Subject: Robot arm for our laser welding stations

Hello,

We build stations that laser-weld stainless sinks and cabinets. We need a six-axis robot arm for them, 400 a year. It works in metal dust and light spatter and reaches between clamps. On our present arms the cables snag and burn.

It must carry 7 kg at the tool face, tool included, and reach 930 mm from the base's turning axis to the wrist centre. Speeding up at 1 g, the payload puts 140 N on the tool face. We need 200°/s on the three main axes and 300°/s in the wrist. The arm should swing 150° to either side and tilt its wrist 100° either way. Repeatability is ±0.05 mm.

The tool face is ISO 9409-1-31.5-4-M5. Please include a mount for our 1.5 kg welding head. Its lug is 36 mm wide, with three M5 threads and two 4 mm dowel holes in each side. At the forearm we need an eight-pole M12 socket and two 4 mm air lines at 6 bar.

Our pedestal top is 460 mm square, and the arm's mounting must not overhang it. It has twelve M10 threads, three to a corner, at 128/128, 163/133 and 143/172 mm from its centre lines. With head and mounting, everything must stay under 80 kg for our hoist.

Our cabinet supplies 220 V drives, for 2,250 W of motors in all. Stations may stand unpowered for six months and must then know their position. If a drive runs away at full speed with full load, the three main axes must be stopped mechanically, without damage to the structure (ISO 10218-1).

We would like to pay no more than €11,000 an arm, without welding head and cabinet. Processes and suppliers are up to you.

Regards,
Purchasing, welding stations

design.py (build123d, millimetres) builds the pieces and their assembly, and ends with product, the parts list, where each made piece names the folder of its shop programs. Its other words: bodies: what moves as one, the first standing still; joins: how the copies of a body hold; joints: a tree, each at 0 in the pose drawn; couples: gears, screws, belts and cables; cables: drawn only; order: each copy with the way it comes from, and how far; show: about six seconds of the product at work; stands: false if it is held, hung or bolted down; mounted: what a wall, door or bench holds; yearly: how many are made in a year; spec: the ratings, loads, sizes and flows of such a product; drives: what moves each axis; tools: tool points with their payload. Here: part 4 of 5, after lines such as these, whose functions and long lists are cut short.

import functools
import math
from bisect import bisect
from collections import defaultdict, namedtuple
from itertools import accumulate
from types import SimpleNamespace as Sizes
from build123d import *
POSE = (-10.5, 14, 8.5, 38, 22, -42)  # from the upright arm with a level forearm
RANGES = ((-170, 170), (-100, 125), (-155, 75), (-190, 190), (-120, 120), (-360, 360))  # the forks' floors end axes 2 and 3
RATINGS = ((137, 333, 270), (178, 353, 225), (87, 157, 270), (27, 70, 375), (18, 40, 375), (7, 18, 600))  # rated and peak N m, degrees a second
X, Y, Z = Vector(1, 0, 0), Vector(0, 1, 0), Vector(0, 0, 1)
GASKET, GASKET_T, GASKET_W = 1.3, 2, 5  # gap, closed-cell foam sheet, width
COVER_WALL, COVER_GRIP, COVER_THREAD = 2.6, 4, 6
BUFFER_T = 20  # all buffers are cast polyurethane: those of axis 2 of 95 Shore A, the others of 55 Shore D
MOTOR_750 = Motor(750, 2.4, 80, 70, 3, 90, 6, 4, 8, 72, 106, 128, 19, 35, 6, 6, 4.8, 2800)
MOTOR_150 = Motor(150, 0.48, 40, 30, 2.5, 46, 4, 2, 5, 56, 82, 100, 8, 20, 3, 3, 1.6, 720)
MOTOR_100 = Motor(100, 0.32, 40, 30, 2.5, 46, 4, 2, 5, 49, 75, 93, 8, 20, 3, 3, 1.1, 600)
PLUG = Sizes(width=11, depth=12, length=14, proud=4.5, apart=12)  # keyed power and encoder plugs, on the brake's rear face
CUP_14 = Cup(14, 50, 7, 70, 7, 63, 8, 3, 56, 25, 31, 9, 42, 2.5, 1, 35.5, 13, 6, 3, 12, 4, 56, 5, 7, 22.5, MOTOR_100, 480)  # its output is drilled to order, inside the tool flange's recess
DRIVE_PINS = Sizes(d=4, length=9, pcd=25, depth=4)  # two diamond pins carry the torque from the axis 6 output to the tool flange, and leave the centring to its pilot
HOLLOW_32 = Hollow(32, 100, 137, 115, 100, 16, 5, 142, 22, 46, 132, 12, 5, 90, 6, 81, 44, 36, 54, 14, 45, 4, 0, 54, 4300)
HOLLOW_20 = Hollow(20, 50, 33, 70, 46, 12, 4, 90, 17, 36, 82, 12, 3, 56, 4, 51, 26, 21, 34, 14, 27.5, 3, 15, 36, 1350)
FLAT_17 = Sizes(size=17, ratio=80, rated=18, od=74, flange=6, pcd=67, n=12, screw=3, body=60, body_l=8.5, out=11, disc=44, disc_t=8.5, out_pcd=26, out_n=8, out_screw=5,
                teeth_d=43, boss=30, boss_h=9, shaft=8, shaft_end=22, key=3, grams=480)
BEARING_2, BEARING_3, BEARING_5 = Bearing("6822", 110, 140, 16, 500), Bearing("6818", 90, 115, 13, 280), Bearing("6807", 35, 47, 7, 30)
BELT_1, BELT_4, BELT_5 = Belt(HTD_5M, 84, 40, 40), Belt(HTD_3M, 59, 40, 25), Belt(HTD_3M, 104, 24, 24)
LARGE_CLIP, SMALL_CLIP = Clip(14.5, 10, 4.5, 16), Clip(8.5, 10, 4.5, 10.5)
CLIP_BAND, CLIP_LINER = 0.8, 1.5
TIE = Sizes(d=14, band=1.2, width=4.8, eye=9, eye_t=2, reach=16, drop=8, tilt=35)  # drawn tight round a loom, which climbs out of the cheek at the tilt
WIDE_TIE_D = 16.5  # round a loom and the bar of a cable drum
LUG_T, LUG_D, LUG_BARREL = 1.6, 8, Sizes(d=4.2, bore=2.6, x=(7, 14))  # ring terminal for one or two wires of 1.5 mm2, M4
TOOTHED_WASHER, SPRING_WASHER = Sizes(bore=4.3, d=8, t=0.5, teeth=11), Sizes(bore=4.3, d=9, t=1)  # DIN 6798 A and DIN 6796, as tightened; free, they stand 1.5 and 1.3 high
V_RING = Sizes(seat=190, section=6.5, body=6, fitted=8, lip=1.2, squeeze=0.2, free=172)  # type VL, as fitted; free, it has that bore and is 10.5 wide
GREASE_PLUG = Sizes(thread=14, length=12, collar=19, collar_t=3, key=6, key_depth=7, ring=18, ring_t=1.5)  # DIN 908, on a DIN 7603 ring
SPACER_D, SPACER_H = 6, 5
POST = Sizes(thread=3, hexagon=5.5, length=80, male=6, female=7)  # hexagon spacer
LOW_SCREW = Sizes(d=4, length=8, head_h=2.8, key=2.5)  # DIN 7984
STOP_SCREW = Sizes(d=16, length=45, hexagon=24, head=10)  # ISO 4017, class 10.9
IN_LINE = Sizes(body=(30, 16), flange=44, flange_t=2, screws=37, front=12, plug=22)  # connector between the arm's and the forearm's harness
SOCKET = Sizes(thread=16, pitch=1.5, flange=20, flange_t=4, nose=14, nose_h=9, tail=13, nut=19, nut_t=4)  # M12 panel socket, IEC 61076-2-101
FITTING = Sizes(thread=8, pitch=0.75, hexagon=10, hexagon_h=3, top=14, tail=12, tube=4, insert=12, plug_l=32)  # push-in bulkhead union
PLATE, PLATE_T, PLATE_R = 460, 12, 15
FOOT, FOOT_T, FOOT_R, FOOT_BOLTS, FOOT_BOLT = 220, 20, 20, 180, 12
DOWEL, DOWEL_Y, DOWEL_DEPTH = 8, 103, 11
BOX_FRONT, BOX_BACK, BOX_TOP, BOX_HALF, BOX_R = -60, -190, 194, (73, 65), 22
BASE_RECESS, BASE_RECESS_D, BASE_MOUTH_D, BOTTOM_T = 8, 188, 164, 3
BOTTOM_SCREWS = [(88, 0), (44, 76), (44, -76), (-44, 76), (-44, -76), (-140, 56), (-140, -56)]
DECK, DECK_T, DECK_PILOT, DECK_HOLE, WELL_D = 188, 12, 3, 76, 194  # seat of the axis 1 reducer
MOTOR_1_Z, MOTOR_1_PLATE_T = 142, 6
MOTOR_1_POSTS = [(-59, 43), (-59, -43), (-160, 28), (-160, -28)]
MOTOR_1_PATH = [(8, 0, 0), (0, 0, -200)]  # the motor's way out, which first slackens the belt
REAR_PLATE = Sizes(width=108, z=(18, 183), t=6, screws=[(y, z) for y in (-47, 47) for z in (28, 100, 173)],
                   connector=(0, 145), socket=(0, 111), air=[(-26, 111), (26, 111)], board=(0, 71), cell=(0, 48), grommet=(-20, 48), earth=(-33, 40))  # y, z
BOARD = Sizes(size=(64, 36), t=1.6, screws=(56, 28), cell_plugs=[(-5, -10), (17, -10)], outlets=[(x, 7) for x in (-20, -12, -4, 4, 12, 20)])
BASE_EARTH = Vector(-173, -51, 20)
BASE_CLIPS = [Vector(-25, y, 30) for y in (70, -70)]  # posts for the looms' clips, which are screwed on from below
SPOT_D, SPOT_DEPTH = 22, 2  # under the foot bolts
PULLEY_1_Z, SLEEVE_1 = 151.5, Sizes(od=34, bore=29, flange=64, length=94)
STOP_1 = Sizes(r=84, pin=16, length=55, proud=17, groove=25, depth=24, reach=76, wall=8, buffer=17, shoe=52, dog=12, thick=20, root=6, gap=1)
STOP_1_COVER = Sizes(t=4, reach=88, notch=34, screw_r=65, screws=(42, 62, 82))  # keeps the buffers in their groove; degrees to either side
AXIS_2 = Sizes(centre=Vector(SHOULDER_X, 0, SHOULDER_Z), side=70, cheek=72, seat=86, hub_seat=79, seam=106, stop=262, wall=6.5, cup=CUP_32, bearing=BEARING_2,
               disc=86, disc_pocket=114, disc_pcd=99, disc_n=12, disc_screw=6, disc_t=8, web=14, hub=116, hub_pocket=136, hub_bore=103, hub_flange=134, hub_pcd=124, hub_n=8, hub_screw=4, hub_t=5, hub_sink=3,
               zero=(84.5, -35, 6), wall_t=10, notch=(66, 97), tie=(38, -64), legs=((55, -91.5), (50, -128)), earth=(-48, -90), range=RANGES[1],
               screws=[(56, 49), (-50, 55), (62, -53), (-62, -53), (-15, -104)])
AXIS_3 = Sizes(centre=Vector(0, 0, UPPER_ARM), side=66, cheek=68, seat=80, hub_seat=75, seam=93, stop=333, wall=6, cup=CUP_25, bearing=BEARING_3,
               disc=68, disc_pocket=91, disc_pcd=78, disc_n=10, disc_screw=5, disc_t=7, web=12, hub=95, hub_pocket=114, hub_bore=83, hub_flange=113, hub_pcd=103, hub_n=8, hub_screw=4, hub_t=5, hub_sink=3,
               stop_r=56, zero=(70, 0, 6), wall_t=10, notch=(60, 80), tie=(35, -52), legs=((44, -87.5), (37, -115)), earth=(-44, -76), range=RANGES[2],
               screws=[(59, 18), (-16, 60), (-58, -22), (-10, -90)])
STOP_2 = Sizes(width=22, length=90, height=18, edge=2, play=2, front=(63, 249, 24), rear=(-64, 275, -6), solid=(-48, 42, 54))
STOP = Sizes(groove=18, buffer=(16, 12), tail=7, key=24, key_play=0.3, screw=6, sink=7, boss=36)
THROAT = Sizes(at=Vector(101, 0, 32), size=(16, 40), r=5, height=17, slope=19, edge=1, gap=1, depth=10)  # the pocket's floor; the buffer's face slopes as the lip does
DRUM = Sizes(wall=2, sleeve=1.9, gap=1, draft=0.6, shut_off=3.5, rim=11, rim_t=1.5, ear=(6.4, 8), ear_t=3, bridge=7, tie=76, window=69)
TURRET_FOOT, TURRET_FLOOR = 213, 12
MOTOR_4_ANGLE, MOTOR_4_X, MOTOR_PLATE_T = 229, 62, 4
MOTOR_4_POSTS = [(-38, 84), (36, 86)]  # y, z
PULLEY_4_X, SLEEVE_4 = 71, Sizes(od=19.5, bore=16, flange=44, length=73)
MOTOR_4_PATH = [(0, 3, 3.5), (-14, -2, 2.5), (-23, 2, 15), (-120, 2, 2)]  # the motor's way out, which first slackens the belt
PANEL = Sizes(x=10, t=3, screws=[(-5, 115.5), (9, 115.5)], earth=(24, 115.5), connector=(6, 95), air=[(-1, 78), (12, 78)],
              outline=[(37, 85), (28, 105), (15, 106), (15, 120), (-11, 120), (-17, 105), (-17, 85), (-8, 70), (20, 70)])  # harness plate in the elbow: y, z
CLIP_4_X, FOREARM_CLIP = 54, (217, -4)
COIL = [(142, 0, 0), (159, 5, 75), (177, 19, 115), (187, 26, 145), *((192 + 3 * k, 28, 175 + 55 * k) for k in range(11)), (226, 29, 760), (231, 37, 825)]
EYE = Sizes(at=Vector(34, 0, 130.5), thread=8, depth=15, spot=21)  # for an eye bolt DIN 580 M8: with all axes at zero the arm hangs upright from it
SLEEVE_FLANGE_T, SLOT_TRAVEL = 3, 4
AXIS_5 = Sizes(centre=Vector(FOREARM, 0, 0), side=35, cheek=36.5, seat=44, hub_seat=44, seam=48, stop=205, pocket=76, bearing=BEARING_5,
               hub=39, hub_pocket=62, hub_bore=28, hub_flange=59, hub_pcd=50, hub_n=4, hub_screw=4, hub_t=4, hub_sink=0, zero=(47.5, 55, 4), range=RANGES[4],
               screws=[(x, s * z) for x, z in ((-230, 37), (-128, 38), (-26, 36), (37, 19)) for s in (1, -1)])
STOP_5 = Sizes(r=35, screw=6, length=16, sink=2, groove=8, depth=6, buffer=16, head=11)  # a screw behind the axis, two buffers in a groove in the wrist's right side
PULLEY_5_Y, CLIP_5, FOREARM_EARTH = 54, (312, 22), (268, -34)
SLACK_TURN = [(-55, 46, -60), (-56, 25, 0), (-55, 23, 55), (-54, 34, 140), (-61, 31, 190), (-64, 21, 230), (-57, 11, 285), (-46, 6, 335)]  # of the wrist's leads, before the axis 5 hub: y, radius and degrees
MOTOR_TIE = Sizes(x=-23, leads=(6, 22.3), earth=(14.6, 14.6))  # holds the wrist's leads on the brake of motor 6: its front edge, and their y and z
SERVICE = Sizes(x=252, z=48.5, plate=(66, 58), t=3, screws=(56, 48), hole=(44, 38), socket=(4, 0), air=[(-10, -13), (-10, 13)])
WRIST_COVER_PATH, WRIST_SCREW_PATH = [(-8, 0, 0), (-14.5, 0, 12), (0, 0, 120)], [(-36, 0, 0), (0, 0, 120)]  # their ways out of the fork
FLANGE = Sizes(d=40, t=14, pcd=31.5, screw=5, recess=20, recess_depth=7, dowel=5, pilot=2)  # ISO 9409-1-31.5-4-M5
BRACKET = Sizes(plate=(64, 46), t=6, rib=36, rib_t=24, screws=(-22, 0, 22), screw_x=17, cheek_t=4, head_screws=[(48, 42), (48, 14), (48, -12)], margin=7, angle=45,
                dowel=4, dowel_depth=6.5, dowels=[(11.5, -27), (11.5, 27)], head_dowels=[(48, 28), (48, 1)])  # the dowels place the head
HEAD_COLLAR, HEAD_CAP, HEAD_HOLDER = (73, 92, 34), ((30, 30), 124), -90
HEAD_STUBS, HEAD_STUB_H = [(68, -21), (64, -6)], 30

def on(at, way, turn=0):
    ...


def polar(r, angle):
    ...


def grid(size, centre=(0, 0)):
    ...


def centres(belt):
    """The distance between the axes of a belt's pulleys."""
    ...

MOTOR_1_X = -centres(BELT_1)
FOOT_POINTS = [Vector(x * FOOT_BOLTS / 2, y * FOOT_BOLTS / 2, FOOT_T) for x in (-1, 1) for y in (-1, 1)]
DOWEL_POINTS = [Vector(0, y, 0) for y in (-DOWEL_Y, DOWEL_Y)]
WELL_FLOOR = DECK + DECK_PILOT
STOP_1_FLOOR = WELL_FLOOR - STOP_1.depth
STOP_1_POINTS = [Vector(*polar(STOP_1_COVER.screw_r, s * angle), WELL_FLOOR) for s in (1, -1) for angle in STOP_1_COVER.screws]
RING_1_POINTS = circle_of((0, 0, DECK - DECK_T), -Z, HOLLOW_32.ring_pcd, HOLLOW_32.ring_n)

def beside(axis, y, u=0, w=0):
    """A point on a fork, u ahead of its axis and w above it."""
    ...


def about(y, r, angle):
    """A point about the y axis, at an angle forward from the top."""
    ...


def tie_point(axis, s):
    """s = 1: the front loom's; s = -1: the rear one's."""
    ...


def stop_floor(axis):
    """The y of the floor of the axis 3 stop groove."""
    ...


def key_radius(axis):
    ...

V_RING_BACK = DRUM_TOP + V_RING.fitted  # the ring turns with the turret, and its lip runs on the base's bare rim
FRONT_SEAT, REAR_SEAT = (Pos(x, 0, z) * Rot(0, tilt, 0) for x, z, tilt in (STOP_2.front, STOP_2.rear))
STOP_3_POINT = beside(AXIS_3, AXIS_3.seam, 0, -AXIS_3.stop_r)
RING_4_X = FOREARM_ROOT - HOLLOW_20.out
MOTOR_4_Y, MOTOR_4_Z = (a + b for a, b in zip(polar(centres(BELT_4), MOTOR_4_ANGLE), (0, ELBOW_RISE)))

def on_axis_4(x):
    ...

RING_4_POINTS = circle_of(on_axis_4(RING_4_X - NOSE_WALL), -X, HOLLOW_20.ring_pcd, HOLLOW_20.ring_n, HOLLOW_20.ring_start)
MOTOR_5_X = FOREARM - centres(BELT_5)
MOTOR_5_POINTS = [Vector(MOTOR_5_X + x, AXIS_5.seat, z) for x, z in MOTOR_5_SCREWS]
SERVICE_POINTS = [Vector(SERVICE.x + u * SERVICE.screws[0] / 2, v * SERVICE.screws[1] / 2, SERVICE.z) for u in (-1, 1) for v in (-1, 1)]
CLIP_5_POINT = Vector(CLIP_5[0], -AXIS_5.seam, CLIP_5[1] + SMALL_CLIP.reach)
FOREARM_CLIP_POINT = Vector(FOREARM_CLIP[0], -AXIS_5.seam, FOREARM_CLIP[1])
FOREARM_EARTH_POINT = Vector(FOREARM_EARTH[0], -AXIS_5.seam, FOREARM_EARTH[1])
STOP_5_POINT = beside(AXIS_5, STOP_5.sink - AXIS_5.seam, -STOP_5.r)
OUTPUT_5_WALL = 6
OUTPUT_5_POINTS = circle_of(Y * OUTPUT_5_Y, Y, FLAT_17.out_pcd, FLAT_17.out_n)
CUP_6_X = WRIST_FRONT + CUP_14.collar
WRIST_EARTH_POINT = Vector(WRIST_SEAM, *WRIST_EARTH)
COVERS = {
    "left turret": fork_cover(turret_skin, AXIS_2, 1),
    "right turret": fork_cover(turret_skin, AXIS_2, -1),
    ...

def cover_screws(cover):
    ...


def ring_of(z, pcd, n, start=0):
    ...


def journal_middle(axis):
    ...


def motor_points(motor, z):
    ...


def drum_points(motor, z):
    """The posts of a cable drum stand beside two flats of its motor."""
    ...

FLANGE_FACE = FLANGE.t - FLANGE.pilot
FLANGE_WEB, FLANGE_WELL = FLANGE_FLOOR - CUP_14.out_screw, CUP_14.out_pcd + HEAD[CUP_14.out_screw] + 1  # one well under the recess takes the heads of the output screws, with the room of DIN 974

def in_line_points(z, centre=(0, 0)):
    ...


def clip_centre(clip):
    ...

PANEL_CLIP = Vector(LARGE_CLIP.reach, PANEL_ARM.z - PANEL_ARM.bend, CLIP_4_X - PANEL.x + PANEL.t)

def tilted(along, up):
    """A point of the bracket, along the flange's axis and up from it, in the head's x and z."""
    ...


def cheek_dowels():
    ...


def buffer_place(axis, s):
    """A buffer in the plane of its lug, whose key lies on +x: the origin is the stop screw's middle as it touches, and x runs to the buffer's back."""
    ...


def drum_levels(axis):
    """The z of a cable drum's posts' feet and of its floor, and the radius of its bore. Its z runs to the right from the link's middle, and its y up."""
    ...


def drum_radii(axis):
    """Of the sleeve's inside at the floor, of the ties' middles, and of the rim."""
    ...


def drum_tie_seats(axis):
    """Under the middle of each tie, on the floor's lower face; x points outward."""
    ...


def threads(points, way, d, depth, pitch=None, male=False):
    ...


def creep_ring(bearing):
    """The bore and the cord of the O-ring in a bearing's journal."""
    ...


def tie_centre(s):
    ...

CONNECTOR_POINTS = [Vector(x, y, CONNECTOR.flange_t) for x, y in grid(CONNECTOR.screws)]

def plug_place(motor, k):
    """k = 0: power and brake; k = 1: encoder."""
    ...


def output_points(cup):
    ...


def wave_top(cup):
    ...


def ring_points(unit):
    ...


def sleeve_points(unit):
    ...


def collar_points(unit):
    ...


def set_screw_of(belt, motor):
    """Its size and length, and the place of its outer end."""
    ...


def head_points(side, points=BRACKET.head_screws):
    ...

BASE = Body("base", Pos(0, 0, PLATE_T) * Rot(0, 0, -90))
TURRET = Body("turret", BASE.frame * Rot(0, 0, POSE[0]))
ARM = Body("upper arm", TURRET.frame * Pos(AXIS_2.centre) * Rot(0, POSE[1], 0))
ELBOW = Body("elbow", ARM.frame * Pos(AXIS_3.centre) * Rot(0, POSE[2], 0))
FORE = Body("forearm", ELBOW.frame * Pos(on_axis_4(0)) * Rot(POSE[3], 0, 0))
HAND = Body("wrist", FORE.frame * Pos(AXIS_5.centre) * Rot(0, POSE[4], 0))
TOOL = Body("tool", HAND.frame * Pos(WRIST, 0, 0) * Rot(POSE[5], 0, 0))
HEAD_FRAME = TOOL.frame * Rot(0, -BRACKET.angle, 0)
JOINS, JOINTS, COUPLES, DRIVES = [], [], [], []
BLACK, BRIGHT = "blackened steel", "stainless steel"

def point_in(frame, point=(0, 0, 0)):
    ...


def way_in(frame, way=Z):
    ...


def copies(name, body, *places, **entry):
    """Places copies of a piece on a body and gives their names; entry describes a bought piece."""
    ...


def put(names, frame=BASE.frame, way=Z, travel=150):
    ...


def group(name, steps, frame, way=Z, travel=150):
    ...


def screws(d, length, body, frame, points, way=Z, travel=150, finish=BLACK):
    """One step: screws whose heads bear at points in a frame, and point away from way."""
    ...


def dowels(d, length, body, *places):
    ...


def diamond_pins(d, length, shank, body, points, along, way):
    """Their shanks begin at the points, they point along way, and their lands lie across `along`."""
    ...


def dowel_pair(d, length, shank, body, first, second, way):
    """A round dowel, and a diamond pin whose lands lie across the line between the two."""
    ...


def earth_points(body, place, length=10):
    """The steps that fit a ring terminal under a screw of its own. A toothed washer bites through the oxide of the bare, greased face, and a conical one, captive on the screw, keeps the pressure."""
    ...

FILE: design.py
def clips(clip, body, *places):
    return copies("Large clip" if clip is LARGE_CLIP else "Small clip", body, *places, bought=f"rubber-lined P-clip {clip.d} mm, DIN 3016", material="steel", finish="zinc steel", grams=round(clip.d / 2))


def cable_ties(name, body, *places, head=""):
    return copies(name, body, *places, bought=f"cable tie 4.8 x 200{head and ' with mounting head for ' + head}", material="PA6", finish="black plastic", grams=1)


def unit(bought, grams, *parts):
    """The parts of one bought unit, each as (name, body, places, share of the mass, finish, threads)."""
    return [copy for name, body, places, share, finish, tapped in parts
            for copy in copies(name, body, *places, bought=bought, finish=finish, grams=round(grams * share, 1), **({"threads": tapped} if tapped else {}),
                               material="PA6" if "plastic" in finish else "copper" if finish == "copper" else "aluminium" if "alumin" in finish else "steel")]


def hinge(name, on_body, moves, frame, way=Z, **more):
    JOINTS.append({"name": name, "type": "hinge", "on": on_body, "moves": moves, "at": list(frame.position), "axis": list(way_in(frame, way)), **more})


def servo(k, motor, body, place, turn=0):
    """The motor of axis k. Its rotor is a body of its own."""
    name = f"Motor {motor.watts} W"
    parts = unit(f"AC servo motor {motor.watts} W 220 V {motor.amps} A, {motor.torque} N m, 6000 rpm at most, with oil seal, 24 V brake, absolute encoder and plugs", motor.grams,
                 (f"{name} stator", body, [place], 0.5, "black anodised aluminium", []),
                 (f"{name} rotor", f"rotor {k}", [place * Rot(0, 0, turn)], 0.22, "steel", threads([Z * motor.shaft_l], Z, motor.end_screw, 2.5 * motor.end_screw)),
                 (f"{name} brake", body, [place], 0.2, "aluminium", []),
                 (f"{name} encoder", body, [place], 0.07, "dark red plastic", []),
                 (f"{name} plug", body, [place * plug_place(motor, n) for n in (0, 1)], 0.005, "black plastic", []))
    hinge(f"rotor {k}", body, f"rotor {k}", place)
    rated, peak, speed = RATINGS[k - 1]
    DRIVES.append({"joint": f"axis {k}", "by": parts[:2], "rated": rated, "peak": peak, "speed": speed, "brake": True})
    return parts


def motor_screws(motor, length, body, place):
    return screws(motor.screw, length, body, place, motor_points(motor, -motor.flange), -Z)


def cup_reducer(k, cup, body, place, driven, output, ratio):
    name = f"Reducer {k}"
    parts = unit(f"strain wave reducer, high-torque cup unit {cup.size}, {cup.ratio}:1, {cup.rated} N m, with crossed roller bearing", cup.grams,
                 (f"{name} housing", body, [place], 0.7, "steel", []),
                 (f"{name} rollers", body, [place], 0.015, "chrome", []),
                 (f"{name} output", driven, [output], 0.16, "steel", threads(output_points(cup), Z, cup.out_screw, cup.disc_t - 1)),
                 (f"{name} wave generator", f"rotor {k}", [place], 0.125, BLACK, []))
    COUPLES.append({"follows": f"rotor {k}", "drive": f"axis {k}", "ratio": ratio, "between": [parts[3], parts[2]], "unit": True})
    return parts


def o_ring(bore, cord, body, place):
    return copies(f"O-ring {bore}", body, place, bought=f"ORING {bore}x{cord}")


def reducer_ring(cup, body, place):
    return put(o_ring(cup.spigot, cup.cord, body, place * Pos(0, 0, -0.375 * cup.cord)), place)


def hub_steps(name, axis, body, seat):
    """The steps that put the O-ring on a hub, and its copy."""
    hub = copies(name, body, seat)
    return [put(hub), put(o_ring(*creep_ring(axis.bearing), body, seat * Pos(0, 0, journal_middle(axis))), seat, -Z, 20)], hub


def ball_bearing(bearing, outer_body, inner_body, place):
    return unit(f"thin section ball bearing {bearing.name}-2RS C3, {bearing.d} x {bearing.od} x {bearing.width}", bearing.grams,
                (f"Bearing {bearing.name} outer ring", outer_body, [place], 0.65, "steel", []), (f"Bearing {bearing.name} inner ring", inner_body, [place], 0.35, "steel", []))


def keyed_pulley(belt, motor, body, place):
    """A pulley on a keyed shaft, and the steps that fit it."""
    d, length, end = set_screw_of(belt, motor)
    wheel = copies(f"Pulley {belt.driver} teeth", body, place, bought=f"timing pulley {belt.tooth.name}, {belt.driver} teeth, bore {motor.shaft} with keyway", material="aluminium", finish="aluminium",
                   threads=threads([end + Y * 0.5], Y, d, length + 0.5))
    grub = copies(f"Set screw M{d}x{length}", body, place * on(end, Y), bought=f"ISO4026 M{d}x{length}")
    return wheel, [put(wheel, place, Z, 40), put(grub, place, Y, 50)]


def belt_stage(k, belt, body, stage, driver, driven):
    band = copies(f"Belt {k}", body, stage, bought=f"timing belt {belt.tooth.name}, {belt.teeth * belt.tooth.pitch} x {belt.tooth.width}", material="rubber", finish="black rubber", flexible=True)
    COUPLES.append({"follows": f"rotor {k}", "drive": f"input {k}", "between": driver + driven, "belt": band[0]})
    return {"put": band, "in_place": "threaded"}


def hollow_drive(k, gear, belt, sleeve, body, place, driven, output, stage):
    """Axes 1 and 4. Gives the steps that fit the unit to the driven link, those that fit its pulley, and that pulley."""
    name, shaft = f"Reducer {k}", stage * Pos(0, 0, (place.position - stage.position).length)
    parts = unit(f"strain wave reducer, hollow unit {gear.size}, {gear.ratio}:1, {gear.rated} N m, with crossed roller bearing", gear.grams,
                 (f"{name} ring", body, [place], 0.405, "steel", threads(ring_points(gear), -Z, gear.ring_screw, 2 * gear.ring_screw)),
                 (f"{name} rollers", body, [place], 0.015, "chrome", []),
                 (f"{name} flange", driven, [output], 0.41, "steel", threads(sleeve_points(gear), Z, 3, 7)),
                 (f"{name} input shaft", f"input {k}", [shaft], 0.17, BLACK, threads(collar_points(gear), -Z, gear.collar_screw, 10)))
    hinge(f"input {k}", body, f"input {k}", place)
    COUPLES.append({"follows": f"input {k}", "drive": f"axis {k}", "ratio": -gear.ratio, "between": [parts[3], parts[2]], "unit": True})
    top = output * Pos(0, 0, gear.out + gear.boss_h)
    bench = [put(parts), put(copies(sleeve, driven, top), top), screws(3, 8, driven, top, ring_of(SLEEVE_FLANGE_T, gear.sleeve_pcd, 3))]
    to_link = [*group(f"reducer {k}", bench, output, -Z), screws(gear.screw, gear.flange + 8, driven, output, ring_of(gear.out - gear.flange, gear.pcd, gear.n, 15), -Z)]
    wheel = copies(f"Hollow pulley {k}", f"input {k}", stage, bought=f"timing pulley {belt.tooth.name}, {belt.driven} teeth, bore {gear.bore} with six holes", material="aluminium", finish="aluminium")
    length = 30 if gear.collar_screw == 4 else 20
    return to_link, [put(wheel, stage, -Z, 200), screws(gear.collar_screw, length, f"input {k}", stage, ring_of(0, gear.collar_pcd, 6), -Z, 200)], wheel


def drum_frame(link):
    return link.frame * on((0, 0, 0), -Y)


def fork_lug(axis, fork):
    return fork.frame * on(beside(axis, -axis.seam, *axis.earth), -Y)


def fork_drive(k, axis, joint, fork, link, link_copy, lengths):
    """Axes 2 and 3. Gives the steps on the bench and those after the link is in its fork. Disc and hub go in first, and carry the link while its motor is fitted through the hub."""
    cup, motor, bearing = axis.cup, axis.cup.motor, axis.bearing
    seat = on(Y * (axis.side - 1 - cup.out), Y)
    place, output = link.frame * seat, fork.frame * Pos(axis.centre) * seat
    gear = cup_reducer(k, cup, link.name, place, fork.name, output, cup.ratio)
    rings = ball_bearing(bearing, link.name, fork.name, link.frame * on(-Y * axis.side, Y))
    bench = [put(copies(f"{joint} adapter", link.name, place), place), reducer_ring(cup, link.name, place), put(gear, place),
             screws(cup.screw, lengths[0], link.name, place, ring_of(cup.flange, cup.pcd, cup.n)), put(rings, place, -Z)]

    disc, hub_seat = output * Pos(0, 0, cup.out), fork.frame * on(beside(axis, -axis.hub_seat), -Y)
    heads = ring_of(axis.hub_t - axis.hub_sink, axis.hub_pcd, axis.hub_n, 180 / axis.hub_n - 90)
    low = copies("Low screw M4x8", fork.name, *(hub_seat * Pos(point) for point in heads), bought="low head socket screw DIN 7984 M4x8, class 10.9", material="bolt steel 23MnB4", finish=BLACK,
                 threads=threads([Z * 0], Z, LOW_SCREW.d, LOW_SCREW.length, male=True))
    hung = [put(copies(f"{joint} disc", fork.name, disc), disc), *group(f"hub {k}", hub_steps(f"{joint} hub", axis, fork.name, hub_seat)[0], hub_seat),
            screws(cup.out_screw, lengths[2], fork.name, disc, ring_of(axis.web, cup.out_pcd, cup.out_n)),
            screws(axis.disc_screw, lengths[3], fork.name, disc, ring_of(axis.seat - axis.side + 1 + axis.disc_t, axis.disc_pcd, axis.disc_n)),
            put(low, hub_seat)]

    face, port, plug = place * Pos(0, 0, -cup.adapter) * Rot(0, 0, 90), disc * Pos(0, 0, axis.web), GREASE_PLUG
    MOTORS[k] = link, face, motor
    seal = copies("Sealing ring", fork.name, port, bought="flat sealing ring DIN 7603 14 x 18 x 1.5, aluminium, for M14", material="aluminium", finish="aluminium", grams=0.4)
    bung = copies("Grease plug", fork.name, port * Pos(0, 0, plug.ring_t), bought="screw plug DIN908 M14x1.5, steel, hexagon socket 6", material="mild steel S235", finish="zinc steel", grams=18.3,
                  threads=threads([-Z * plug.ring_t], Z, plug.thread, plug.length - plug.ring_t, male=True))
    driven = [put(servo(k, motor, link.name, face, -90), face, -Z, 200), motor_screws(motor, motor.flange + cup.reach, link.name, face),
              screws(motor.end_screw, lengths[1], f"rotor {k}", place, [Z * wave_top(cup)]), put(seal, disc), put(bung, disc)]

    frame, feet = drum_frame(link), drum_levels(axis)[0]
    posts = copies("Drum post", link.name, *(frame * on(point, Z, 30) for point in drum_points(motor, feet)), bought=f"hexagon spacer M3 x {POST.length}, male-female, steel", material="mild steel S235",
                   finish="zinc steel", threads=threads([Z * 0], Z, POST.thread, POST.male, male=True) + threads([Z * POST.length], Z, POST.thread, POST.female))
    drum = copies(f"{joint} drum", link.name, frame)
    drum_ties = cable_ties("Drum tie", link.name, *(frame * seat * Pos(0, 0, TIE.band + WIDE_TIE_D / 2) * Rot(90, 0, 0) for seat in drum_tie_seats(axis)))
    ties = [copy for s, name in ((1, "Front tie"), (-1, "Rear tie")) for copy in cable_ties(name, fork.name, fork.frame * on(tie_point(axis, s), -Y), head="M4")]
    wired = [put(posts, frame), put(drum, frame), screws(POST.thread, 8, link.name, frame, drum_points(motor, feet + POST.length + DRUM.ear_t)), {"put": drum_ties, "in_place": "tied"},
             put(ties, hub_seat, Z, 60), screws(4, 8, fork.name, fork.frame, [tie_point(axis, s) - Y * TIE.eye_t for s in (1, -1)], -Y, 60), *earth_points(fork.name, fork_lug(axis, fork))]
    JOINS.extend([[rings[0], link_copy, "press"], *([tie, drum[0], "tie"] for tie in drum_ties)])
    return bench, hung + driven + wired


def shoulder_stop():
    """The two buffers in the turret's fork."""
    seats = TURRET.frame * FRONT_SEAT, TURRET.frame * REAR_SEAT
    buffers = copies("Front buffer", TURRET.name, seats[0]), copies("Rear buffer", TURRET.name, seats[1] * on(Y * STOP_2.length / 2, -Y))
    JOINS.extend([*buffer, TURRET_COPY, "glue"] for buffer in buffers)
    return [put(buffer, seat, Z, 200) for buffer, seat in zip(buffers, seats)]


def elbow_stop():
    """Gives the steps that fit the lug and the buffers on the bench, and the one that fits the screw after the elbow is in its fork."""
    axis, body, screw = AXIS_3, ELBOW.name, f"M{STOP_SCREW.d}x{STOP_SCREW.length}"
    groove = ELBOW.frame * on(Y * stop_floor(axis), Y, -90 - sum(axis.range) / 2)
    lug, buffers = copies("Elbow stop lug", body, groove), copies("Fork buffer", body, *(groove * buffer_place(axis, s) for s in (1, -1)))
    JOINS.extend([buffer, lug[0], "press"] for buffer in buffers)
    throat = copies("Throat buffer", body, ELBOW.frame * on(THROAT.at, -Z))
    JOINS.append([*throat, ELBOW_COPY, "glue"])
    return ([*group("stop 3", [put(lug), put(buffers, groove, Z, 30)], groove, Z, 40), screws(STOP.screw, 25, body, groove, [(key_radius(axis), 0, BUFFER_T - STOP.sink)]), put(throat, ELBOW.frame, -Z, 40)],
            put(copies(f"Stop screw {screw}", ARM.name, ARM.frame * on(STOP_3_POINT, Y), bought=f"ISO4017 {screw}", finish=BLACK), ARM.frame, Y))


def covered(name, cover, body, seal, turn=Location(), seal_turn=Location(), thread=COVER_THREAD):
    """Gasket, cover and screws."""
    seat = body.frame * turn * COVERS[cover].seat.location
    heads = [point + Z * COVER_GRIP for point in cover_screws(COVERS[cover])]
    return [put(copies(seal, body.name, seat * seal_turn), seat, Z, 60), put(copies(name, body.name, seat), seat, Z, 70),
            screws(COVERS[cover].screw, COVER_GRIP + thread, body.name, seat, heads, Z, 70)]


def by_path(step, frame, *moves):
    """The same step, with a way out of several moves in a frame."""
    return {"put": step["put"], "path": [list(way_in(frame, move)) for move in moves]}


def air_unions(body, t, *seats):
    """Bulkhead unions, whose hexagons bear at seats on a plate of thickness t, and their nuts."""
    ports = copies("Air fitting", body, *seats, bought="push-in bulkhead union M8x0.75 for 4 mm tube, 10 bar", material="brass", finish="nickel", grams=5,
                   threads=threads([Z * 0], Z, FITTING.thread, FITTING.tail, FITTING.pitch, True))
    nuts = copies("Fitting nut", body, *(seat * Pos(0, 0, -t - FITTING.hexagon_h) for seat in seats), bought="lock nut M8x0.75, 10 across flats", material="brass", finish="nickel", grams=1,
                  threads=threads([Z * FITTING.hexagon_h], Z, FITTING.thread, FITTING.hexagon_h, FITTING.pitch))
    return ports, nuts


def panel_sockets(body, frame, t, socket, air):
    """The signal socket and the two air fittings on a plate's upper face."""
    plug = copies("Signal socket", body, frame * Pos(*socket, t), bought="M12 panel socket, 8 poles, A-coded", material="brass", finish="nickel", grams=24,
                  threads=threads([Z * 0], Z, SOCKET.thread, SOCKET.tail, SOCKET.pitch, True))
    nut = copies("Socket nut", body, frame * Pos(*socket, -SOCKET.nut_t), bought="lock nut M16x1.5", material="brass", finish="nickel", grams=4,
                 threads=threads([Z * SOCKET.nut_t], Z, SOCKET.thread, SOCKET.nut_t, SOCKET.pitch))
    ports, nuts = air_unions(body, t, *(frame * Pos(*at, t) for at in air))
    return [put(plug + ports, frame, Z, 40), put(nut + nuts, frame, -Z, 40)], ports


MOTORS = {}  # axis: the body that carries its motor, the mounting face, the motor
LINKS = (BASE, TURRET, ARM, ELBOW, FORE, HAND, TOOL)
(BASE_COPY,), (TURRET_COPY,), (ARM_COPY,), (ELBOW_COPY,), (FORE_COPY,), (HAND_COPY,) = (
    copies(name, body.name, body.frame) for name, body in zip(("Base", "Turret", "Upper arm", "Elbow housing", "Forearm", "Wrist body"), LINKS))
for number, (carrier, link, way, (least, most), angle) in enumerate(zip(LINKS, LINKS[1:], (Z, Y, Y, X, Y, X), RANGES, POSE), 1):
    hinge(f"axis {number}", carrier.name, link.name, link.frame, way, range=[least - angle, most - angle])


REAR_FRAME = BASE.frame * Plane(origin=(BOX_BACK, 0, 0), x_dir=-Y, z_dir=-X).location
BOARD_FRAME = REAR_FRAME * Pos(*REAR_PLATE.board, REAR_PLATE.t + SPACER_H)
CELL_CLIP = REAR_FRAME * Pos(*REAR_PLATE.cell, REAR_PLATE.t) * Rot(0, 0, -90)
PANEL_FRAME = ELBOW.frame * on(X * (PANEL.x - PANEL.t), X)
SERVICE_FRAME = FORE.frame * Pos(SERVICE.x, 0, SERVICE.z)
FLANGE_FRAME = TOOL.frame * on((0, 0, 0), X)
PLATE_LUG = REAR_FRAME * Pos(*REAR_PLATE.earth, 0) * Rot(0, 180, 90)
LUGS = {BASE.name: BASE.frame * on(BASE_EARTH, -Z, -90), TURRET.name: fork_lug(AXIS_2, TURRET), ARM.name: fork_lug(AXIS_3, ARM), ELBOW.name: ELBOW.frame * on((PANEL.x, *PANEL.earth), -X),
        FORE.name: FORE.frame * on(FOREARM_EARTH_POINT, -Y, 90), HAND.name: HAND.frame * on(WRIST_EARTH_POINT, -X)}


def foot_steps():
    """Axis 1, and all that the base holds. Its motor, its belt and the looms' clips are reached from below, with the robot lifted off its plate by the elbow's eye bolt and set on a stand, never while it hangs; the bottom plate carries nothing.
    The belt goes on first; the motor's pulley enters it close to the axis, and is then drawn back."""
    frame, deck = BASE.frame, Pos(0, 0, DECK)
    stage = frame * Pos(0, 0, PULLEY_1_Z) * Rot(0, 0, 180)
    to_turret, pulley_steps, wheel = hollow_drive(1, HOLLOW_32, BELT_1, "Base sleeve", BASE.name, frame * deck, TURRET.name, TURRET.frame * deck, stage)
    pin = copies("Stop pin", TURRET.name, TURRET.frame * Pos(-STOP_1.r, 0, TURRET_FOOT - STOP_1.proud), bought=f"case-hardened pull dowel {STOP_1.pin} m6 x {STOP_1.length}, steel, ISO 8735 B",
                 material="case-hardening steel 16MnCr5", finish="ground steel")
    slider = copies("Stop slider", BASE.name, frame * on((STOP_1.r - STOP_1.groove / 2 + 0.5, 0, STOP_1_FLOOR), X))
    buffers = copies("Base buffer", BASE.name, frame * Pos(0, 0, STOP_1_FLOOR), frame * on(Z * (STOP_1_FLOOR + BUFFER_T), -Z))
    stop = [put(buffers), put(slider), put(copies("Stop cover", BASE.name, frame * Pos(0, 0, WELL_FLOOR))), screws(4, 12, BASE.name, frame, [p + Z * STOP_1_COVER.t for p in STOP_1_POINTS])]
    seal = copies("V-ring", TURRET.name, TURRET.frame * Pos(0, 0, V_RING_BACK), bought=f"V-ring seal VL-{V_RING.seat}, NBR, free bore {V_RING.free}", material="rubber NBR", finish="black rubber", grams=28)
    JOINS.extend([[pin[0], TURRET_COPY, "press"], [seal[0], TURRET_COPY, "press"], *([copy, BASE_COPY, "rests"] for copy in slider + buffers)])
    seat = frame * Pos(MOTOR_1_X, 0, MOTOR_1_Z)
    face = seat * Rot(0, 0, 180)
    MOTORS[1] = BASE, face, MOTOR_750
    driver, driver_steps = keyed_pulley(BELT_1, MOTOR_750, "rotor 1", stage * Pos(centres(BELT_1), 0, 0))
    drive = [put(servo(1, MOTOR_750, BASE.name, face)), put(copies("Base motor plate", BASE.name, seat), seat), motor_screws(MOTOR_750, MOTOR_750.flange + MOTOR_1_PLATE_T, BASE.name, face), *driver_steps]
    floor = frame * Pos(0, 0, BASE_RECESS - BOTTOM_T)
    held = clips(LARGE_CLIP, BASE.name, *(frame * on(at, -Z, math.copysign(90, at.Y)) for at in BASE_CLIPS))
    return [put([BASE_COPY]), *stop, *group("turret", [put([TURRET_COPY]), *to_turret, put(pin, frame, -Z), put(seal, frame, -Z, 40)], frame),
            screws(HOLLOW_32.ring_screw, 20, BASE.name, frame, RING_1_POINTS, -Z, 210), *pulley_steps, belt_stage(1, BELT_1, BASE.name, stage, driver, wheel),
            {"group": "drive 1", "steps": drive}, by_path(put(["@drive 1"]), frame, *MOTOR_1_PATH), screws(6, 16, BASE.name, frame, [(x, y, MOTOR_1_Z) for x, y in MOTOR_1_POSTS], -Z, 180),
            *earth_points(BASE.name, LUGS[BASE.name]), put(held, frame, -Z, 60), screws(4, 10, BASE.name, frame, [at - Z * 2 * CLIP_BAND for at in BASE_CLIPS], -Z, 60),
            put(copies("Bottom plate", BASE.name, floor), frame, -Z, 40), screws(4, 10, BASE.name, floor, [(x, y, 0) for x, y in BOTTOM_SCREWS], -Z, 30)]


def rear_steps():
    """The connector plate. The encoders' backup supply lies outside it, under a cover of its own."""
    frame, body, t = REAR_FRAME, BASE.name, REAR_PLATE.t
    seat = frame * Pos(*REAR_PLATE.connector, t)
    housing, hood = unit("heavy-duty connector 10B with hood and gland, modular crimp insert: 8 poles 16 A 400 V, 12 poles 10 A 250 V, 25 poles 4 A 50 V, and earth", 420,
                         ("Connector housing", body, [seat], 0.5, "aluminium", []), ("Connector hood", body, [seat], 0.5, "aluminium", []))
    posts = grid(BOARD.screws)
    spacers = copies("Spacer", body, *(BOARD_FRAME * Pos(x, y, -SPACER_H) for x, y in posts), bought="spacer sleeve 3.2 x 6 x 5", material="PA6", finish="white plastic", grams=0.1)
    cell = copies("Backup cell", body, CELL_CLIP * on(clip_centre(LARGE_CLIP), Y), bought="lithium primary cell ER14505 3.6 V 2.6 Ah with lead and plug", material="steel", finish="purple plastic", grams=19)
    held = clips(LARGE_CLIP, body, CELL_CLIP)
    grommet = copies("Grommet", body, frame * Pos(*REAR_PLATE.grommet, 0), bought="rubber grommet 6 x 9 for a 6 mm wall", material="rubber", finish="black rubber", grams=0.5)
    JOINS.append([cell[0], held[0], "clamp"])
    bench = [put(copies("Connector plate", body, frame)), put(grommet, frame, Z, 20), *panel_sockets(body, frame, t, REAR_PLATE.socket, REAR_PLATE.air)[0], put([housing, hood], frame),
             screws(4, 8, body, seat, CONNECTOR_POINTS), put(spacers, BOARD_FRAME), put(copies("Backup board", body, BOARD_FRAME), BOARD_FRAME),
             screws(3, 12, body, BOARD_FRAME, [(x, y, BOARD.t) for x, y in posts]), *group("cell", [put(held), put(cell, CELL_CLIP, Y, 30)], CELL_CLIP),
             screws(4, 6, body, CELL_CLIP, [Z * 2 * CLIP_BAND]), *earth_points(body, PLATE_LUG, 8)]
    return [*group("connector plate", bench, frame, Z, 60), screws(4, 12, body, frame, [(x, y, t) for x, y in REAR_PLATE.screws]),
            *covered("Battery cover", "battery", BASE, "Battery gasket", thread=t - 2)]

def forearm_steps():
    """Axes 5 and 6. Motor 6 is plugged in, tied and covered before belt 5 goes on, while the wrist still swings by hand."""
    axis, gear, body, frame = AXIS_5, FLAT_17, FORE.name, FORE.frame
    seat, hub_seat = frame * on(beside(axis, axis.seat), Y), frame * on(beside(axis, -axis.hub_seat), -Y)
    rings = ball_bearing(BEARING_5, HAND.name, body, HAND.frame * on(-Y * axis.side, Y))
    (on_hub, hub), liner = hub_steps("Wrist hub", axis, body, hub_seat), copies("Wrist liner", body, hub_seat)
    buffers = copies("Wrist buffer", HAND.name, HAND.frame * on(Y * (STOP_5.depth - axis.side), -Y), HAND.frame * on(-Y * axis.side, Y))
    JOINS.extend([[liner[0], hub[0], "press"], *([copy, HAND_COPY, "press"] for copy in (rings[0], *buffers))])
    stage = frame * on(beside(axis, PULLEY_5_Y), Y, 180)
    parts = unit(f"strain wave reducer, flat unit {gear.size}, {gear.ratio}:1, {gear.rated} N m, with crossed roller bearing and an input shaft in two ball bearings", gear.grams,
                 ("Reducer 5 housing", body, [seat], 0.593, "steel", []), ("Reducer 5 rollers", body, [seat], 0.015, "chrome", []),
                 ("Reducer 5 output", HAND.name, [HAND.frame * on(Y * axis.seat, Y)], 0.24, "steel", threads(ring_of(-gear.out, gear.out_pcd, gear.out_n), -Z, gear.out_screw, gear.disc_t - 1)),
                 ("Reducer 5 input shaft", "input 5", [seat * Rot(0, 0, 180)], 0.14, BLACK, []),
                 ("Reducer 5 outer bearing", body, [seat], 0.008, "chrome", []), ("Reducer 5 inner bearing", HAND.name, [HAND.frame * on(Y * axis.seat, Y)], 0.004, "chrome", []))
    hinge("input 5", body, "input 5", seat)
    COUPLES.append({"follows": "input 5", "drive": "axis 5", "ratio": -gear.ratio, "between": [parts[3], parts[2]], "unit": True})
    wheel, wheel_steps = keyed_pulley(BELT_5, MOTOR_100, "input 5", stage)
    driver, driver_steps = keyed_pulley(BELT_5, MOTOR_100, "rotor 5", stage * Pos(centres(BELT_5), 0, 0))
    face = frame * on((MOTOR_5_X, axis.seat, 0), Y, 180)
    MOTORS[5] = FORE, face, MOTOR_100
    drive = [put(servo(5, MOTOR_100, body, face)), put(copies("Forearm motor plate", body, face), face), motor_screws(MOTOR_100, 10, body, face), *driver_steps]
    wrist = [put([HAND_COPY]), put(rings, hub_seat), put(buffers, hub_seat, Z, 20), *earth_points(HAND.name, LUGS[HAND.name])]
    hung = [put([FORE_COPY]), *group("wrist", wrist, HAND.frame, X), *group("reducer 5", [put(parts), *wheel_steps], seat),
            screws(gear.screw, 12, body, seat, ring_of(gear.flange, gear.pcd, gear.n)), screws(gear.out_screw, 12, HAND.name, HAND.frame, [p - Y * OUTPUT_5_WALL for p in OUTPUT_5_POINTS], -Y),
            *group("hub 5", [*on_hub, put(liner, hub_seat, Z, 40)], hub_seat), screws(axis.hub_screw, 10, body, hub_seat, ring_of(axis.hub_t, axis.hub_pcd, axis.hub_n, 45)),
            screws(STOP_5.screw, STOP_5.length, body, frame, [STOP_5_POINT], -Y)]
    tilt = [*group("drive 5", drive, face), belt_stage(5, BELT_5, body, stage, driver, wheel), screws(4, 10, body, frame, [p + Y * MOTOR_PLATE_T for p in MOTOR_5_POINTS], Y)]

    cup, place = CUP_14, HAND.frame * on(X * CUP_6_X, X, 90)
    face, output = place * Pos(0, 0, -cup.adapter), FLANGE_FRAME * Pos(0, 0, -FLANGE_FACE)
    MOTORS[6] = HAND, face, cup.motor
    motor, tie = servo(6, cup.motor, HAND.name, face), cable_ties("Motor tie", HAND.name, HAND.frame * on(X * MOTOR_TIE.x, X))
    JOINS.append([tie[0], motor[2], "tie"])
    cartridge = [put(copies("Wrist adapter", HAND.name, place)), put(motor, face, -Z), motor_screws(cup.motor, cup.motor.flange + cup.reach, HAND.name, face)]
    flange = copies("Tool flange", TOOL.name, output)
    shank = DRIVE_PINS.length - DRIVE_PINS.depth
    pins = diamond_pins(DRIVE_PINS.d, DRIVE_PINS.length, shank, TOOL.name, [point_in(output, point) for point in ring_of(shank, DRIVE_PINS.pcd, 2)], way_in(output, X), way_in(output, -Z))
    JOINS.extend([pin, flange[0], "press"] for pin in pins)
    roll = [*group("drive 6", cartridge, place), reducer_ring(cup, HAND.name, place),
            put(cup_reducer(6, cup, HAND.name, place, TOOL.name, output * Pos(0, 0, -cup.out), -cup.ratio), place),
            screws(cup.screw, 20, HAND.name, place, ring_of(cup.flange, cup.pcd, cup.n, cup.start), finish=BRIGHT), screws(cup.motor.end_screw, 8, "rotor 6", place, [Z * wave_top(cup)]),
            *group("flange", [put(flange), put(pins, output, -Z, 20)], output), screws(cup.out_screw, 8, TOOL.name, output, ring_of(FLANGE_WEB, cup.out_pcd, cup.out_n)),
            {"put": tie, "in_place": "tied"}, *(by_path(step, HAND.frame, *path) for step, path in zip(covered("Wrist cover", "wrist", HAND, "Wrist gasket"), (WRIST_COVER_PATH, WRIST_COVER_PATH, WRIST_SCREW_PATH)))]

    held = clips(SMALL_CLIP, body, frame * on(CLIP_5_POINT, -Y, -90)) + clips(LARGE_CLIP, body, frame * on(FOREARM_CLIP_POINT - Y * 2 * CLIP_BAND, Y))  # the large one's loop hangs in the opening
    clipped = [put(held, frame, -Y), screws(4, 10, body, frame, [p - Y * 2 * CLIP_BAND for p in (CLIP_5_POINT, FOREARM_CLIP_POINT)], -Y)]
    sockets, ports = panel_sockets(body, SERVICE_FRAME, SERVICE.t, SERVICE.socket, SERVICE.air)
    service = [put(copies("Service plate", body, SERVICE_FRAME)), *sockets]
    plugs = copies("Blanking plug", body, *(SERVICE_FRAME * Pos(*at, SERVICE.t + FITTING.top - FITTING.insert) for at in SERVICE.air), bought="blanking plug for a 4 mm push-in fitting", material="PA6", finish="grey plastic", grams=0.8)
    JOINS.extend([plug, port, "press"] for plug, port in zip(plugs, ports))  # the fitting's collet grips the plug
    return [*hung, *roll, *tilt, *clipped, *earth_points(body, LUGS[body]),
            *group("service plate", service, frame, Z, 40), screws(3, 8, body, frame, [p + Z * SERVICE.t for p in SERVICE_POINTS]), put(plugs, frame, Z, 30)]


def on_panel(point):
    """A seat on the harness plate's rear face, which the cover's opening shows."""
    return PANEL_FRAME * on((*point, 0), -Z)


def panel_steps():
    """The harness parts at the elbow, so that the forearm is wired and tested on the bench, and belt 4 passes over the loom's end.
    The plate's clip is closed on the loom's end before the plate goes in; the coil takes up the length that was drawn out."""
    body, seat = ELBOW.name, on_panel(PANEL.connector)
    pair = unit("keyed crimp connector with latch, 36 poles 5 A 250 V, panel socket and plug", 30, ("In-line socket", body, [seat], 0.55, "black plastic", []), ("In-line plug", body, [seat], 0.45, "black plastic", []))
    ports, nuts = air_unions(body, PANEL.t, *map(on_panel, PANEL.air))
    clip_seat = PANEL_FRAME * on(PANEL_CLIP, Y, 180)
    bench = [put(copies("Harness plate", body, PANEL_FRAME)), put(pair + ports, seat, Z, 40), put(nuts, seat, -Z, 40), screws(3, 8, body, seat, in_line_points(IN_LINE.flange_t), Z, 40),
             put(clips(LARGE_CLIP, body, clip_seat), clip_seat, Z, 60), screws(4, 6, body, clip_seat, [Z * 2 * CLIP_BAND], Z, 60)]
    return [*group("harness plate", bench, seat), screws(4, 10, body, PANEL_FRAME, [(y, z, 0) for y, z in PANEL.screws], -Z), *earth_points(body, LUGS[body])]


def elbow_steps():
    """Axis 4. Its belt, and then its motor, go in through the opening under the elbow cover."""
    body, frame = ELBOW.name, ELBOW.frame
    stage = frame * on(on_axis_4(PULLEY_4_X), X, MOTOR_4_ANGLE)
    to_forearm, pulley_steps, wheel = hollow_drive(4, HOLLOW_20, BELT_4, "Forearm sleeve", body, frame * on(on_axis_4(RING_4_X), X), FORE.name, FORE.frame * on(X * RING_4_X, X), stage)
    seat = frame * on((MOTOR_4_X, MOTOR_4_Y, MOTOR_4_Z), X)
    face = seat * Rot(0, 0, 90)
    MOTORS[4] = ELBOW, face, MOTOR_150
    driver, driver_steps = keyed_pulley(BELT_4, MOTOR_150, "rotor 4", stage * Pos(centres(BELT_4), 0, 0))
    drive = [put(servo(4, MOTOR_150, body, face, MOTOR_4_ANGLE - 90)), put(copies("Elbow motor plate", body, seat), seat), motor_screws(MOTOR_150, 10, body, face), *driver_steps]
    blank = copies(f"Set screw M{EYE.thread}x8", body, frame * Pos(EYE.at), bought=f"ISO4026 M{EYE.thread}x8", finish=BRIGHT)  # shuts the lifting thread
    return [put([ELBOW_COPY]), put(blank, frame, Z, 20), *group("forearm", [*forearm_steps(), *to_forearm], frame, X), screws(HOLLOW_20.ring_screw, 16, body, frame, RING_4_POINTS, -X, 160), *pulley_steps,
            belt_stage(4, BELT_4, body, stage, driver, wheel), {"group": "drive 4", "steps": drive}, by_path(put(["@drive 4"]), frame, *MOTOR_4_PATH),
            screws(5, 12, body, frame, [(MOTOR_4_X, y, z) for y, z in MOTOR_4_POSTS], -X), *panel_steps()]


def head_steps():
    """The bracket and the welding head, which hangs on the right cheek's dowels while its screws are started."""
    body, frame = TOOL.name, HEAD_FRAME
    pin, bracket = dowels(FLANGE.dowel, 10, body, FLANGE_FRAME * Pos(0, FLANGE.pcd / 2, -5)), copies("Head bracket", body, FLANGE_FRAME)
    JOINS.append([pin[0], bracket[0], "press"])
    tapped = [thread for side in (1, -1) for thread in threads(head_points(side), Y * side, 5, 10)]
    stubs = [frame * Pos(x, y, HEAD_COLLAR[0]) for x, y in HEAD_STUBS]
    head = unit("fibre laser wobble welding head, 1500 W", 1500, ("Head body", body, [frame], 0.8, "aluminium", tapped), ("Fibre socket", body, [frame], 0.07, "aluminium", []),
                ("Fibre cap", body, [frame], 0.02, "black plastic", []), ("Camera cap", body, [frame], 0.01, "white plastic", []), ("Nozzle tube", body, [frame], 0.08, BRIGHT, []),
                ("Nozzle", body, [frame], 0.014, "copper", []), ("Gas stub", body, stubs[:1], 0.003, "orange plastic", []), ("Water stub", body, stubs[1:], 0.003, "blue plastic", []))
    fitting = [*group("bracket", [put(bracket), put(pin, FLANGE_FRAME, -Z, 30)], FLANGE_FRAME, Z, 30), screws(FLANGE.screw, 12, body, FLANGE_FRAME, ring_of(BRACKET.t, FLANGE.pcd, 4, 45), Z, 40)]
    outside, length = BRACKET.rib / 2 + BRACKET.cheek_t, 10
    for name, side, low in (("right cheek", -1, -BRACKET.rib / 2), ("left cheek", 1, outside)):
        cheek, ends = copies("Bracket cheek", body, frame * on(Y * low, -Y)), [point_in(frame, (x, side * outside, z)) for x, z in cheek_dowels()]
        pins = [pin for pair in (ends[:2], ends[2:]) for pin in dowel_pair(BRACKET.dowel, length, BRACKET.cheek_t, body, *pair, way_in(frame, -Y * side))]
        JOINS.extend([pin, cheek[0], "press"] for pin in pins)
        fitting += [*group(name, [put(cheek), put(pins, frame, -Y * side, 20)], frame, Y * side, 40),
                    screws(5, 12, body, frame, [(x, side * outside, z) for x, z in (tilted(BRACKET.screw_x, up) for up in BRACKET.screws)], Y * side, 40),
                    *([put(head, frame, Y, 80)] if side < 0 else []), screws(5, 12, body, frame, [p + Y * side * BRACKET.cheek_t for p in head_points(side)], Y * side, 40)]
    return fitting


def assembly_order():
    plate_copy = copies("Mounting plate", BASE.name, BASE.frame * Pos(0, 0, -PLATE_T))
    pins = dowel_pair(DOWEL, 20, 10, BASE.name, *(point_in(BASE.frame, point - Z * 10) for point in DOWEL_POINTS), Z)
    JOINS.extend([pin, plate_copy[0], "press"] for pin in pins)
    foot = group("foot", foot_steps() + rear_steps(), BASE.frame, Z, 30)
    arm_bench, shoulder = fork_drive(2, AXIS_2, "Shoulder", TURRET, ARM, ARM_COPY, (30, 16, 25, 20))
    elbow_bench, elbow = fork_drive(3, AXIS_3, "Elbow", ARM, ELBOW, ELBOW_COPY, (25, 12, 20, 16))
    lug, stop_screw = elbow_stop()
    bolts = [by_path(screws(FOOT_BOLT, 30, BASE.name, BASE.frame, [p - Z * SPOT_DEPTH for p in FOOT_POINTS if p.Y * side > 0]), BASE.frame, Z * 40, Y * side * 200) for side in (1, -1)]
    flipped = Pos(0, 0, GASKET_T) * Rot(0, 180, 0)
    return [put(plate_copy), put(pins), *foot, *bolts, *shoulder_stop(),
            *group("upper arm", [put([ARM_COPY]), *arm_bench], ARM.frame, Z, 200), *shoulder,
            *group("elbow", elbow_steps() + elbow_bench + lug, ARM.frame, Z, 200), *elbow, stop_screw,
            *covered("Left turret cover", "left turret", TURRET, "Turret gasket", seal_turn=flipped), *covered("Right turret cover", "right turret", TURRET, "Turret gasket"),
            *covered("Left arm cover", "left arm", ARM, "Arm gasket", seal_turn=flipped), *covered("Right arm cover", "right arm", ARM, "Arm gasket"),
            *covered("Forearm cover", "forearm", FORE, "Forearm gasket"), *covered("Forearm cover", "forearm", FORE, "Forearm gasket", Rot(180, 0, 0)),
            *covered("Elbow cover", "elbow", ELBOW, "Elbow gasket"), *head_steps()]


ORDER = assembly_order()


# ================================================================ harness; only the main cable shows
# Two looms run side by side. Loom -1 holds the leads of motors 2, 3 and 4 and the earth; loom +1 those of motors 5 and 6, two air tubes and the user's lead.
# A lead is a bundle of loose, finely stranded ETFE cores in a screening sleeve, so that it bends and twists as its single cores do.
# Crimped contacts pass the sleeves and hubs, and are then clicked into their housings. Axes 1, 4 and 5 twist the looms between two ties or clips, which keep twist and pull off all contacts and unions.
# Along the loom's middle, 480 mm lie free at axis 1, 530 with the two turns of the coil at axis 4, and 370 with the slack turn before the hub at axis 5: at most 360 degrees a metre to either side.
# At axes 2 and 3 each lies in a U on the drum, tied to the fork at one end and to the drum at the other; its legs are long enough to roll through the whole range.
LANE, POWER, LARGE_POWER, SIGNAL, EARTH, BACKUP = 4.5, 4.5, 5.5, 3.5, 2.5, 1.6  # pitch of the leads, and their diameters
FIXED_LEG, MOVING_LEG = 62, DRUM.tie + 10  # degrees from the bottom of fork and drum to where the legs begin
ROUND = [(1, 0), (0.5, 0.87), (0.5, -0.87), (0, 0), (-0.5, -0.87), (-0.5, 0.87), (-1, 0), (0, 1.42)]
CLIPPED = [(-across, up - 0.1) for across, up in ROUND]  # with the earth wire on top
TRIO = {6: (0.45, -0.1), 5: (-0.5, -0.1), 7: (-0.1, 0.6)}  # the leads of motor 6 and the earth wire
BAND = [((3 - k) / 2, 0.43 if k % 2 else -0.43) for k in range(7)]  # the thin leads lie inside the U
LANES = {2: (-1, 6, 5), 3: (-1, 4, 3), 4: (-1, 0, 1), 5: (1, 0, 1), 6: (1, 6, 5)}  # motor: loom, lanes of its power and encoder leads
EARTH_LANES, AIR_LANES, USER_LANE = (2, 7), (2, 4), 3
LUG_MOUTH = (LUG_BARREL.x[1], 0, TOOTHED_WASHER.t + LUG_BARREL.d / 2)


def round_axis(axis, body, s, turn, r, y, bent, lanes=BAND):
    """A station at turn degrees from the bottom, where the loom has bent so many degrees of its U."""
    (cos, sin), (along, inward) = polar(1, turn), polar(1, bent)
    out = Vector(s * sin, 0, -cos)
    centre = axis.centre if body is (TURRET if axis is AXIS_2 else ARM) else Vector()
    return body, centre + out * r + Y * y, Vector(s * cos, 0, sin) * along + Y * inward, out * s, lanes


def in_tie(axis, fork, s):
    centre = tie_centre(s)
    return fork, tie_point(axis, s) + (centre.X, -centre.Z, centre.Y), Z.rotate(Axis.X, TIE.tilt), X, ROUND


def service_loop(axis, fork, link, angle, s):
    """From the fork's tie up one side of the drum, and back down its trough to the drum's tie. The U rolls by the moving leg's share of the joint's angle."""
    (moving, near), (fixed, far) = axis.legs
    share, (least, most) = moving / (moving + fixed), sorted(s * end for end in axis.range)
    bend = max(FIXED_LEG + share * most, MOVING_LEG - (1 - share) * least) - share * s * angle

    def leg(body, start, end, r, y, bent):
        count = math.ceil(abs(end - start) / 45)
        return [round_axis(axis, body, s, start + (end - start) * k / count, r, y, bent) for k in range(count + 1)]

    def in_bend(bent):
        (back, ahead), r = polar((near - far) / 2, bent), fixed + (moving - fixed) * min(bent / 120, 1)
        return round_axis(axis, fork, s, bend + math.degrees(ahead / r), r, (near + far) / 2 - back, bent)

    return [*leg(fork, FIXED_LEG + 15, bend, fixed, far, 0), *map(in_bend, (45, 90, 135)), *leg(link, bend + s * angle, MOVING_LEG + 25, moving, near, 180),
            round_axis(axis, link, s, DRUM.tie, drum_radii(axis)[1], -drum_levels(axis)[1] - 2 * DRUM.wall - TIE.d / 2, 180, ROUND)]


def through_hub(axis, link, s):
    """The leads lie side by side between the motor and the drum's sleeve, which turn together."""
    r = (drum_levels(axis)[2] + drum_radii(axis)[0]) / 2
    ribbon = [(r * math.sin(a) / LANE, r * (math.cos(a) - 1) / LANE) for a in ((k + 0.6) * LANE / r for k in range(7))]
    return [(link, (0, y, -r), Y, X, ribbon) for y in (3.5 - axis.hub_seat, axis.bearing.width - axis.side + 2)]


def swept(points, start, end, sideways, lanes):
    """Stations in the forearm on a smooth way from one heading to another, along which the leads are not twisted about each other."""
    headings, ways = [start, *((b - a).normalized() + (c - b).normalized() for a, b, c in zip(points, points[1:], points[2:])), end], [sideways]
    for before, after in zip(headings, headings[1:]):
        ways.append(ways[-1].rotate(Axis((0, 0, 0), before.cross(after)), before.get_angle(after)))
    return [(FORE, *station, lanes) for station in zip(points, headings, ways)]


def coil():
    """From the sleeve's mouth in two left-handed turns, which widen or tighten as the forearm rolls, and up through the forearm's clip."""
    clip = FOREARM_CLIP_POINT + (LARGE_CLIP.reach, clip_centre(LARGE_CLIP).Z - 2 * CLIP_BAND, 0)
    turns = swept([*(Vector(x, *polar(r, -angle)) for x, r, angle in COIL), clip - Z * 3], X, Z, Y, CLIPPED)
    return [*turns, (FORE, clip + Z * 3, *turns[-1][2:])]


def slack_turn():
    """From the small clip along the right cheek, once round the axis 5 hub, and into its liner."""
    clip = CLIP_5_POINT - (0, clip_centre(SMALL_CLIP).Z, SMALL_CLIP.reach)
    way = swept([clip + X * 5, *(AXIS_5.centre + about(*place) for place in SLACK_TURN)], X, Vector(0.7, 1, -0.3), Z, TRIO)
    return [(FORE, clip - X * 5, X, Z, TRIO), *way]


@functools.cache
def stations(s):
    """The way of loom s, stretch by stretch, as (body, point, heading, across, lanes)."""
    clip = BASE_CLIPS[s < 0] - (0, s * LARGE_CLIP.reach, clip_centre(LARGE_CLIP).Z)
    behind_motor = [(ELBOW, (-20, -18, -42), (-0.9, 0.2, 0.4), -Y, BAND), (ELBOW, (-47, -12, 2), Z, -Y, BAND)] if s > 0 else [(ELBOW, (-34, -38, -29), (-0.7, 0.1, 0.7), -Y, BAND), (ELBOW, (-48, -33, 6), Z, -Y, BAND)]
    return {
        "connector": [(BASE, (BOX_BACK, s * 14, 139), X, Y, ROUND), (BASE, (-168, s * 14, 116), -Z, Y, ROUND)],
        "base": [(BASE, (-169, s * 36, 74), (0.2, s * 0.5, -0.8), Y, ROUND), (BASE, (-142, s * 52, 44), (0.85, s * 0.12, -0.5), Y, ROUND)],
        "axis 1": [(BASE, (-92, s * 56, 25), (1, 0, -0.15), Y, ROUND), (BASE, clip + X * 3, X, Y, ROUND), (BASE, (36, s * 44, 23), (0.9, -s * 0.35, 0.2), Y, ROUND),
                   (BASE, (69, s * 22, 50), (0, -s * 0.45, 0.9), Y, ROUND), (BASE, (32, s * 10, 80), (-0.9, -s * 0.1, 0.4), Y, ROUND), (BASE, (s * 4, s * 6, 114), Z, (0.6, 0.8, 0), ROUND),
                   (TURRET, (s * 7, 0, 144), Z, X, ROUND), (TURRET, (s * 7, 0, 238), Z, X, ROUND),
                   (TURRET, (2 + s * 7, -20, 258), -Y, X, ROUND), (TURRET, (6 + s * 10, -62, 257), -Y, X, BAND)],
        "turret": [(TURRET, (15 + s * 16, -88, 276), (s * 0.2, -0.57, 0.82), X, ROUND)],
        "axis 2": [in_tie(AXIS_2, TURRET, s), *service_loop(AXIS_2, TURRET, ARM, POSE[1], s)],
        "arm": [*through_hub(AXIS_2, ARM, s), (ARM, (s * 46, -21, -36), (s * 0.65, 0.3, 0.7), (-0.4, s, 0), BAND), (ARM, (s * 59, -18, 0), Z, Y * s, BAND),
                (ARM, (s * 32, -30, 85), (-s * 0.3, 0, 1), Y * s, BAND), (ARM, (s * 18, -32, 150), (-s * 0.15, 0, 1), (0.7, s * 0.7, 0), BAND),
                (ARM, (s * 9 - 10, -46, 230), (0, -0.3, 1), X, BAND), (ARM, (s * 8.5 - 10, -79, 312), (0.05, -0.3, 1), X, BAND)],
        "cheek": [(ARM, (s * 13, -80, 351), (s * 0.25, -0.25, 1), X, BAND)],
        "axis 3": [in_tie(AXIS_3, ARM, s), *service_loop(AXIS_3, ARM, ELBOW, POSE[2], s)],
        "elbow": [*through_hub(AXIS_3, ELBOW, s), *behind_motor],
        "axis 4": [*((ELBOW, on_axis_4(x), X, Y, CLIPPED) for x in (CLIP_4_X - 3, PULLEY_4_X)), *coil()],
        "axis 5": slack_turn(),
    }


def waypoint(body, point, heading, frame=None):
    frame = frame or body.frame
    return [body.name, list(point_in(frame, point)), list(way_in(frame, Vector(heading).normalized()))]


def lane(s, k, first, last=None):
    """The points of the k-th lead of loom s, from one stretch to another."""
    points, names = [], list(stations(s))
    for body, point, heading, sideways, lanes in (station for name in names[names.index(first):names.index(last or first) + 1] for station in stations(s)[name]):
        up = Vector(heading).cross(Vector(sideways)).normalized()
        points.append(waypoint(body, Vector(point) + (up.cross(Vector(heading)).normalized() * s * lanes[k][0] + up * lanes[k][1]) * LANE, heading))
    return points


def at_plug(number, k, entry):
    """The end of a lead in plug k of a motor: from the "rear", the "side" or the "front", or at a "slant" from the drum."""
    body, face, motor = MOTORS[number]
    side = (PLUG.depth / 2, 0, -PLUG.length / 2)
    point, heading = {"rear": ((0, 0, -PLUG.length), Z), "side": (side, -X), "slant": (side, (-0.7, -0.7, 0)), "front": ((PLUG.depth / 2 - 2, 0, 0), -Z)}[entry]
    return waypoint(body, point, heading, face * plug_place(motor, k))


def at_panel(k):
    """Where lane k of loom +1 ends behind the harness plate, and where it goes on in front of it."""
    if k in AIR_LANES:
        (y, z), back, front = PANEL.air[AIR_LANES.index(k)], FITTING.top, FITTING.tail
    else:
        (y, z), back, front = (PANEL.connector[0] - BAND[k][0] * 1.5 * LANE, PANEL.connector[1] + k % 2 * 4 - 2), IN_LINE.plug, IN_LINE.front + PANEL.t
    rise = waypoint(ELBOW, (-47 - k % 2 * 4, y * 0.8 - 3, z - 38), (0.1, 0.2, 1))
    return [rise, waypoint(ELBOW, (y, z, -back), Z, PANEL_FRAME)], [waypoint(ELBOW, (y, z, front), Z, PANEL_FRAME), *lane(1, k, "axis 4")]
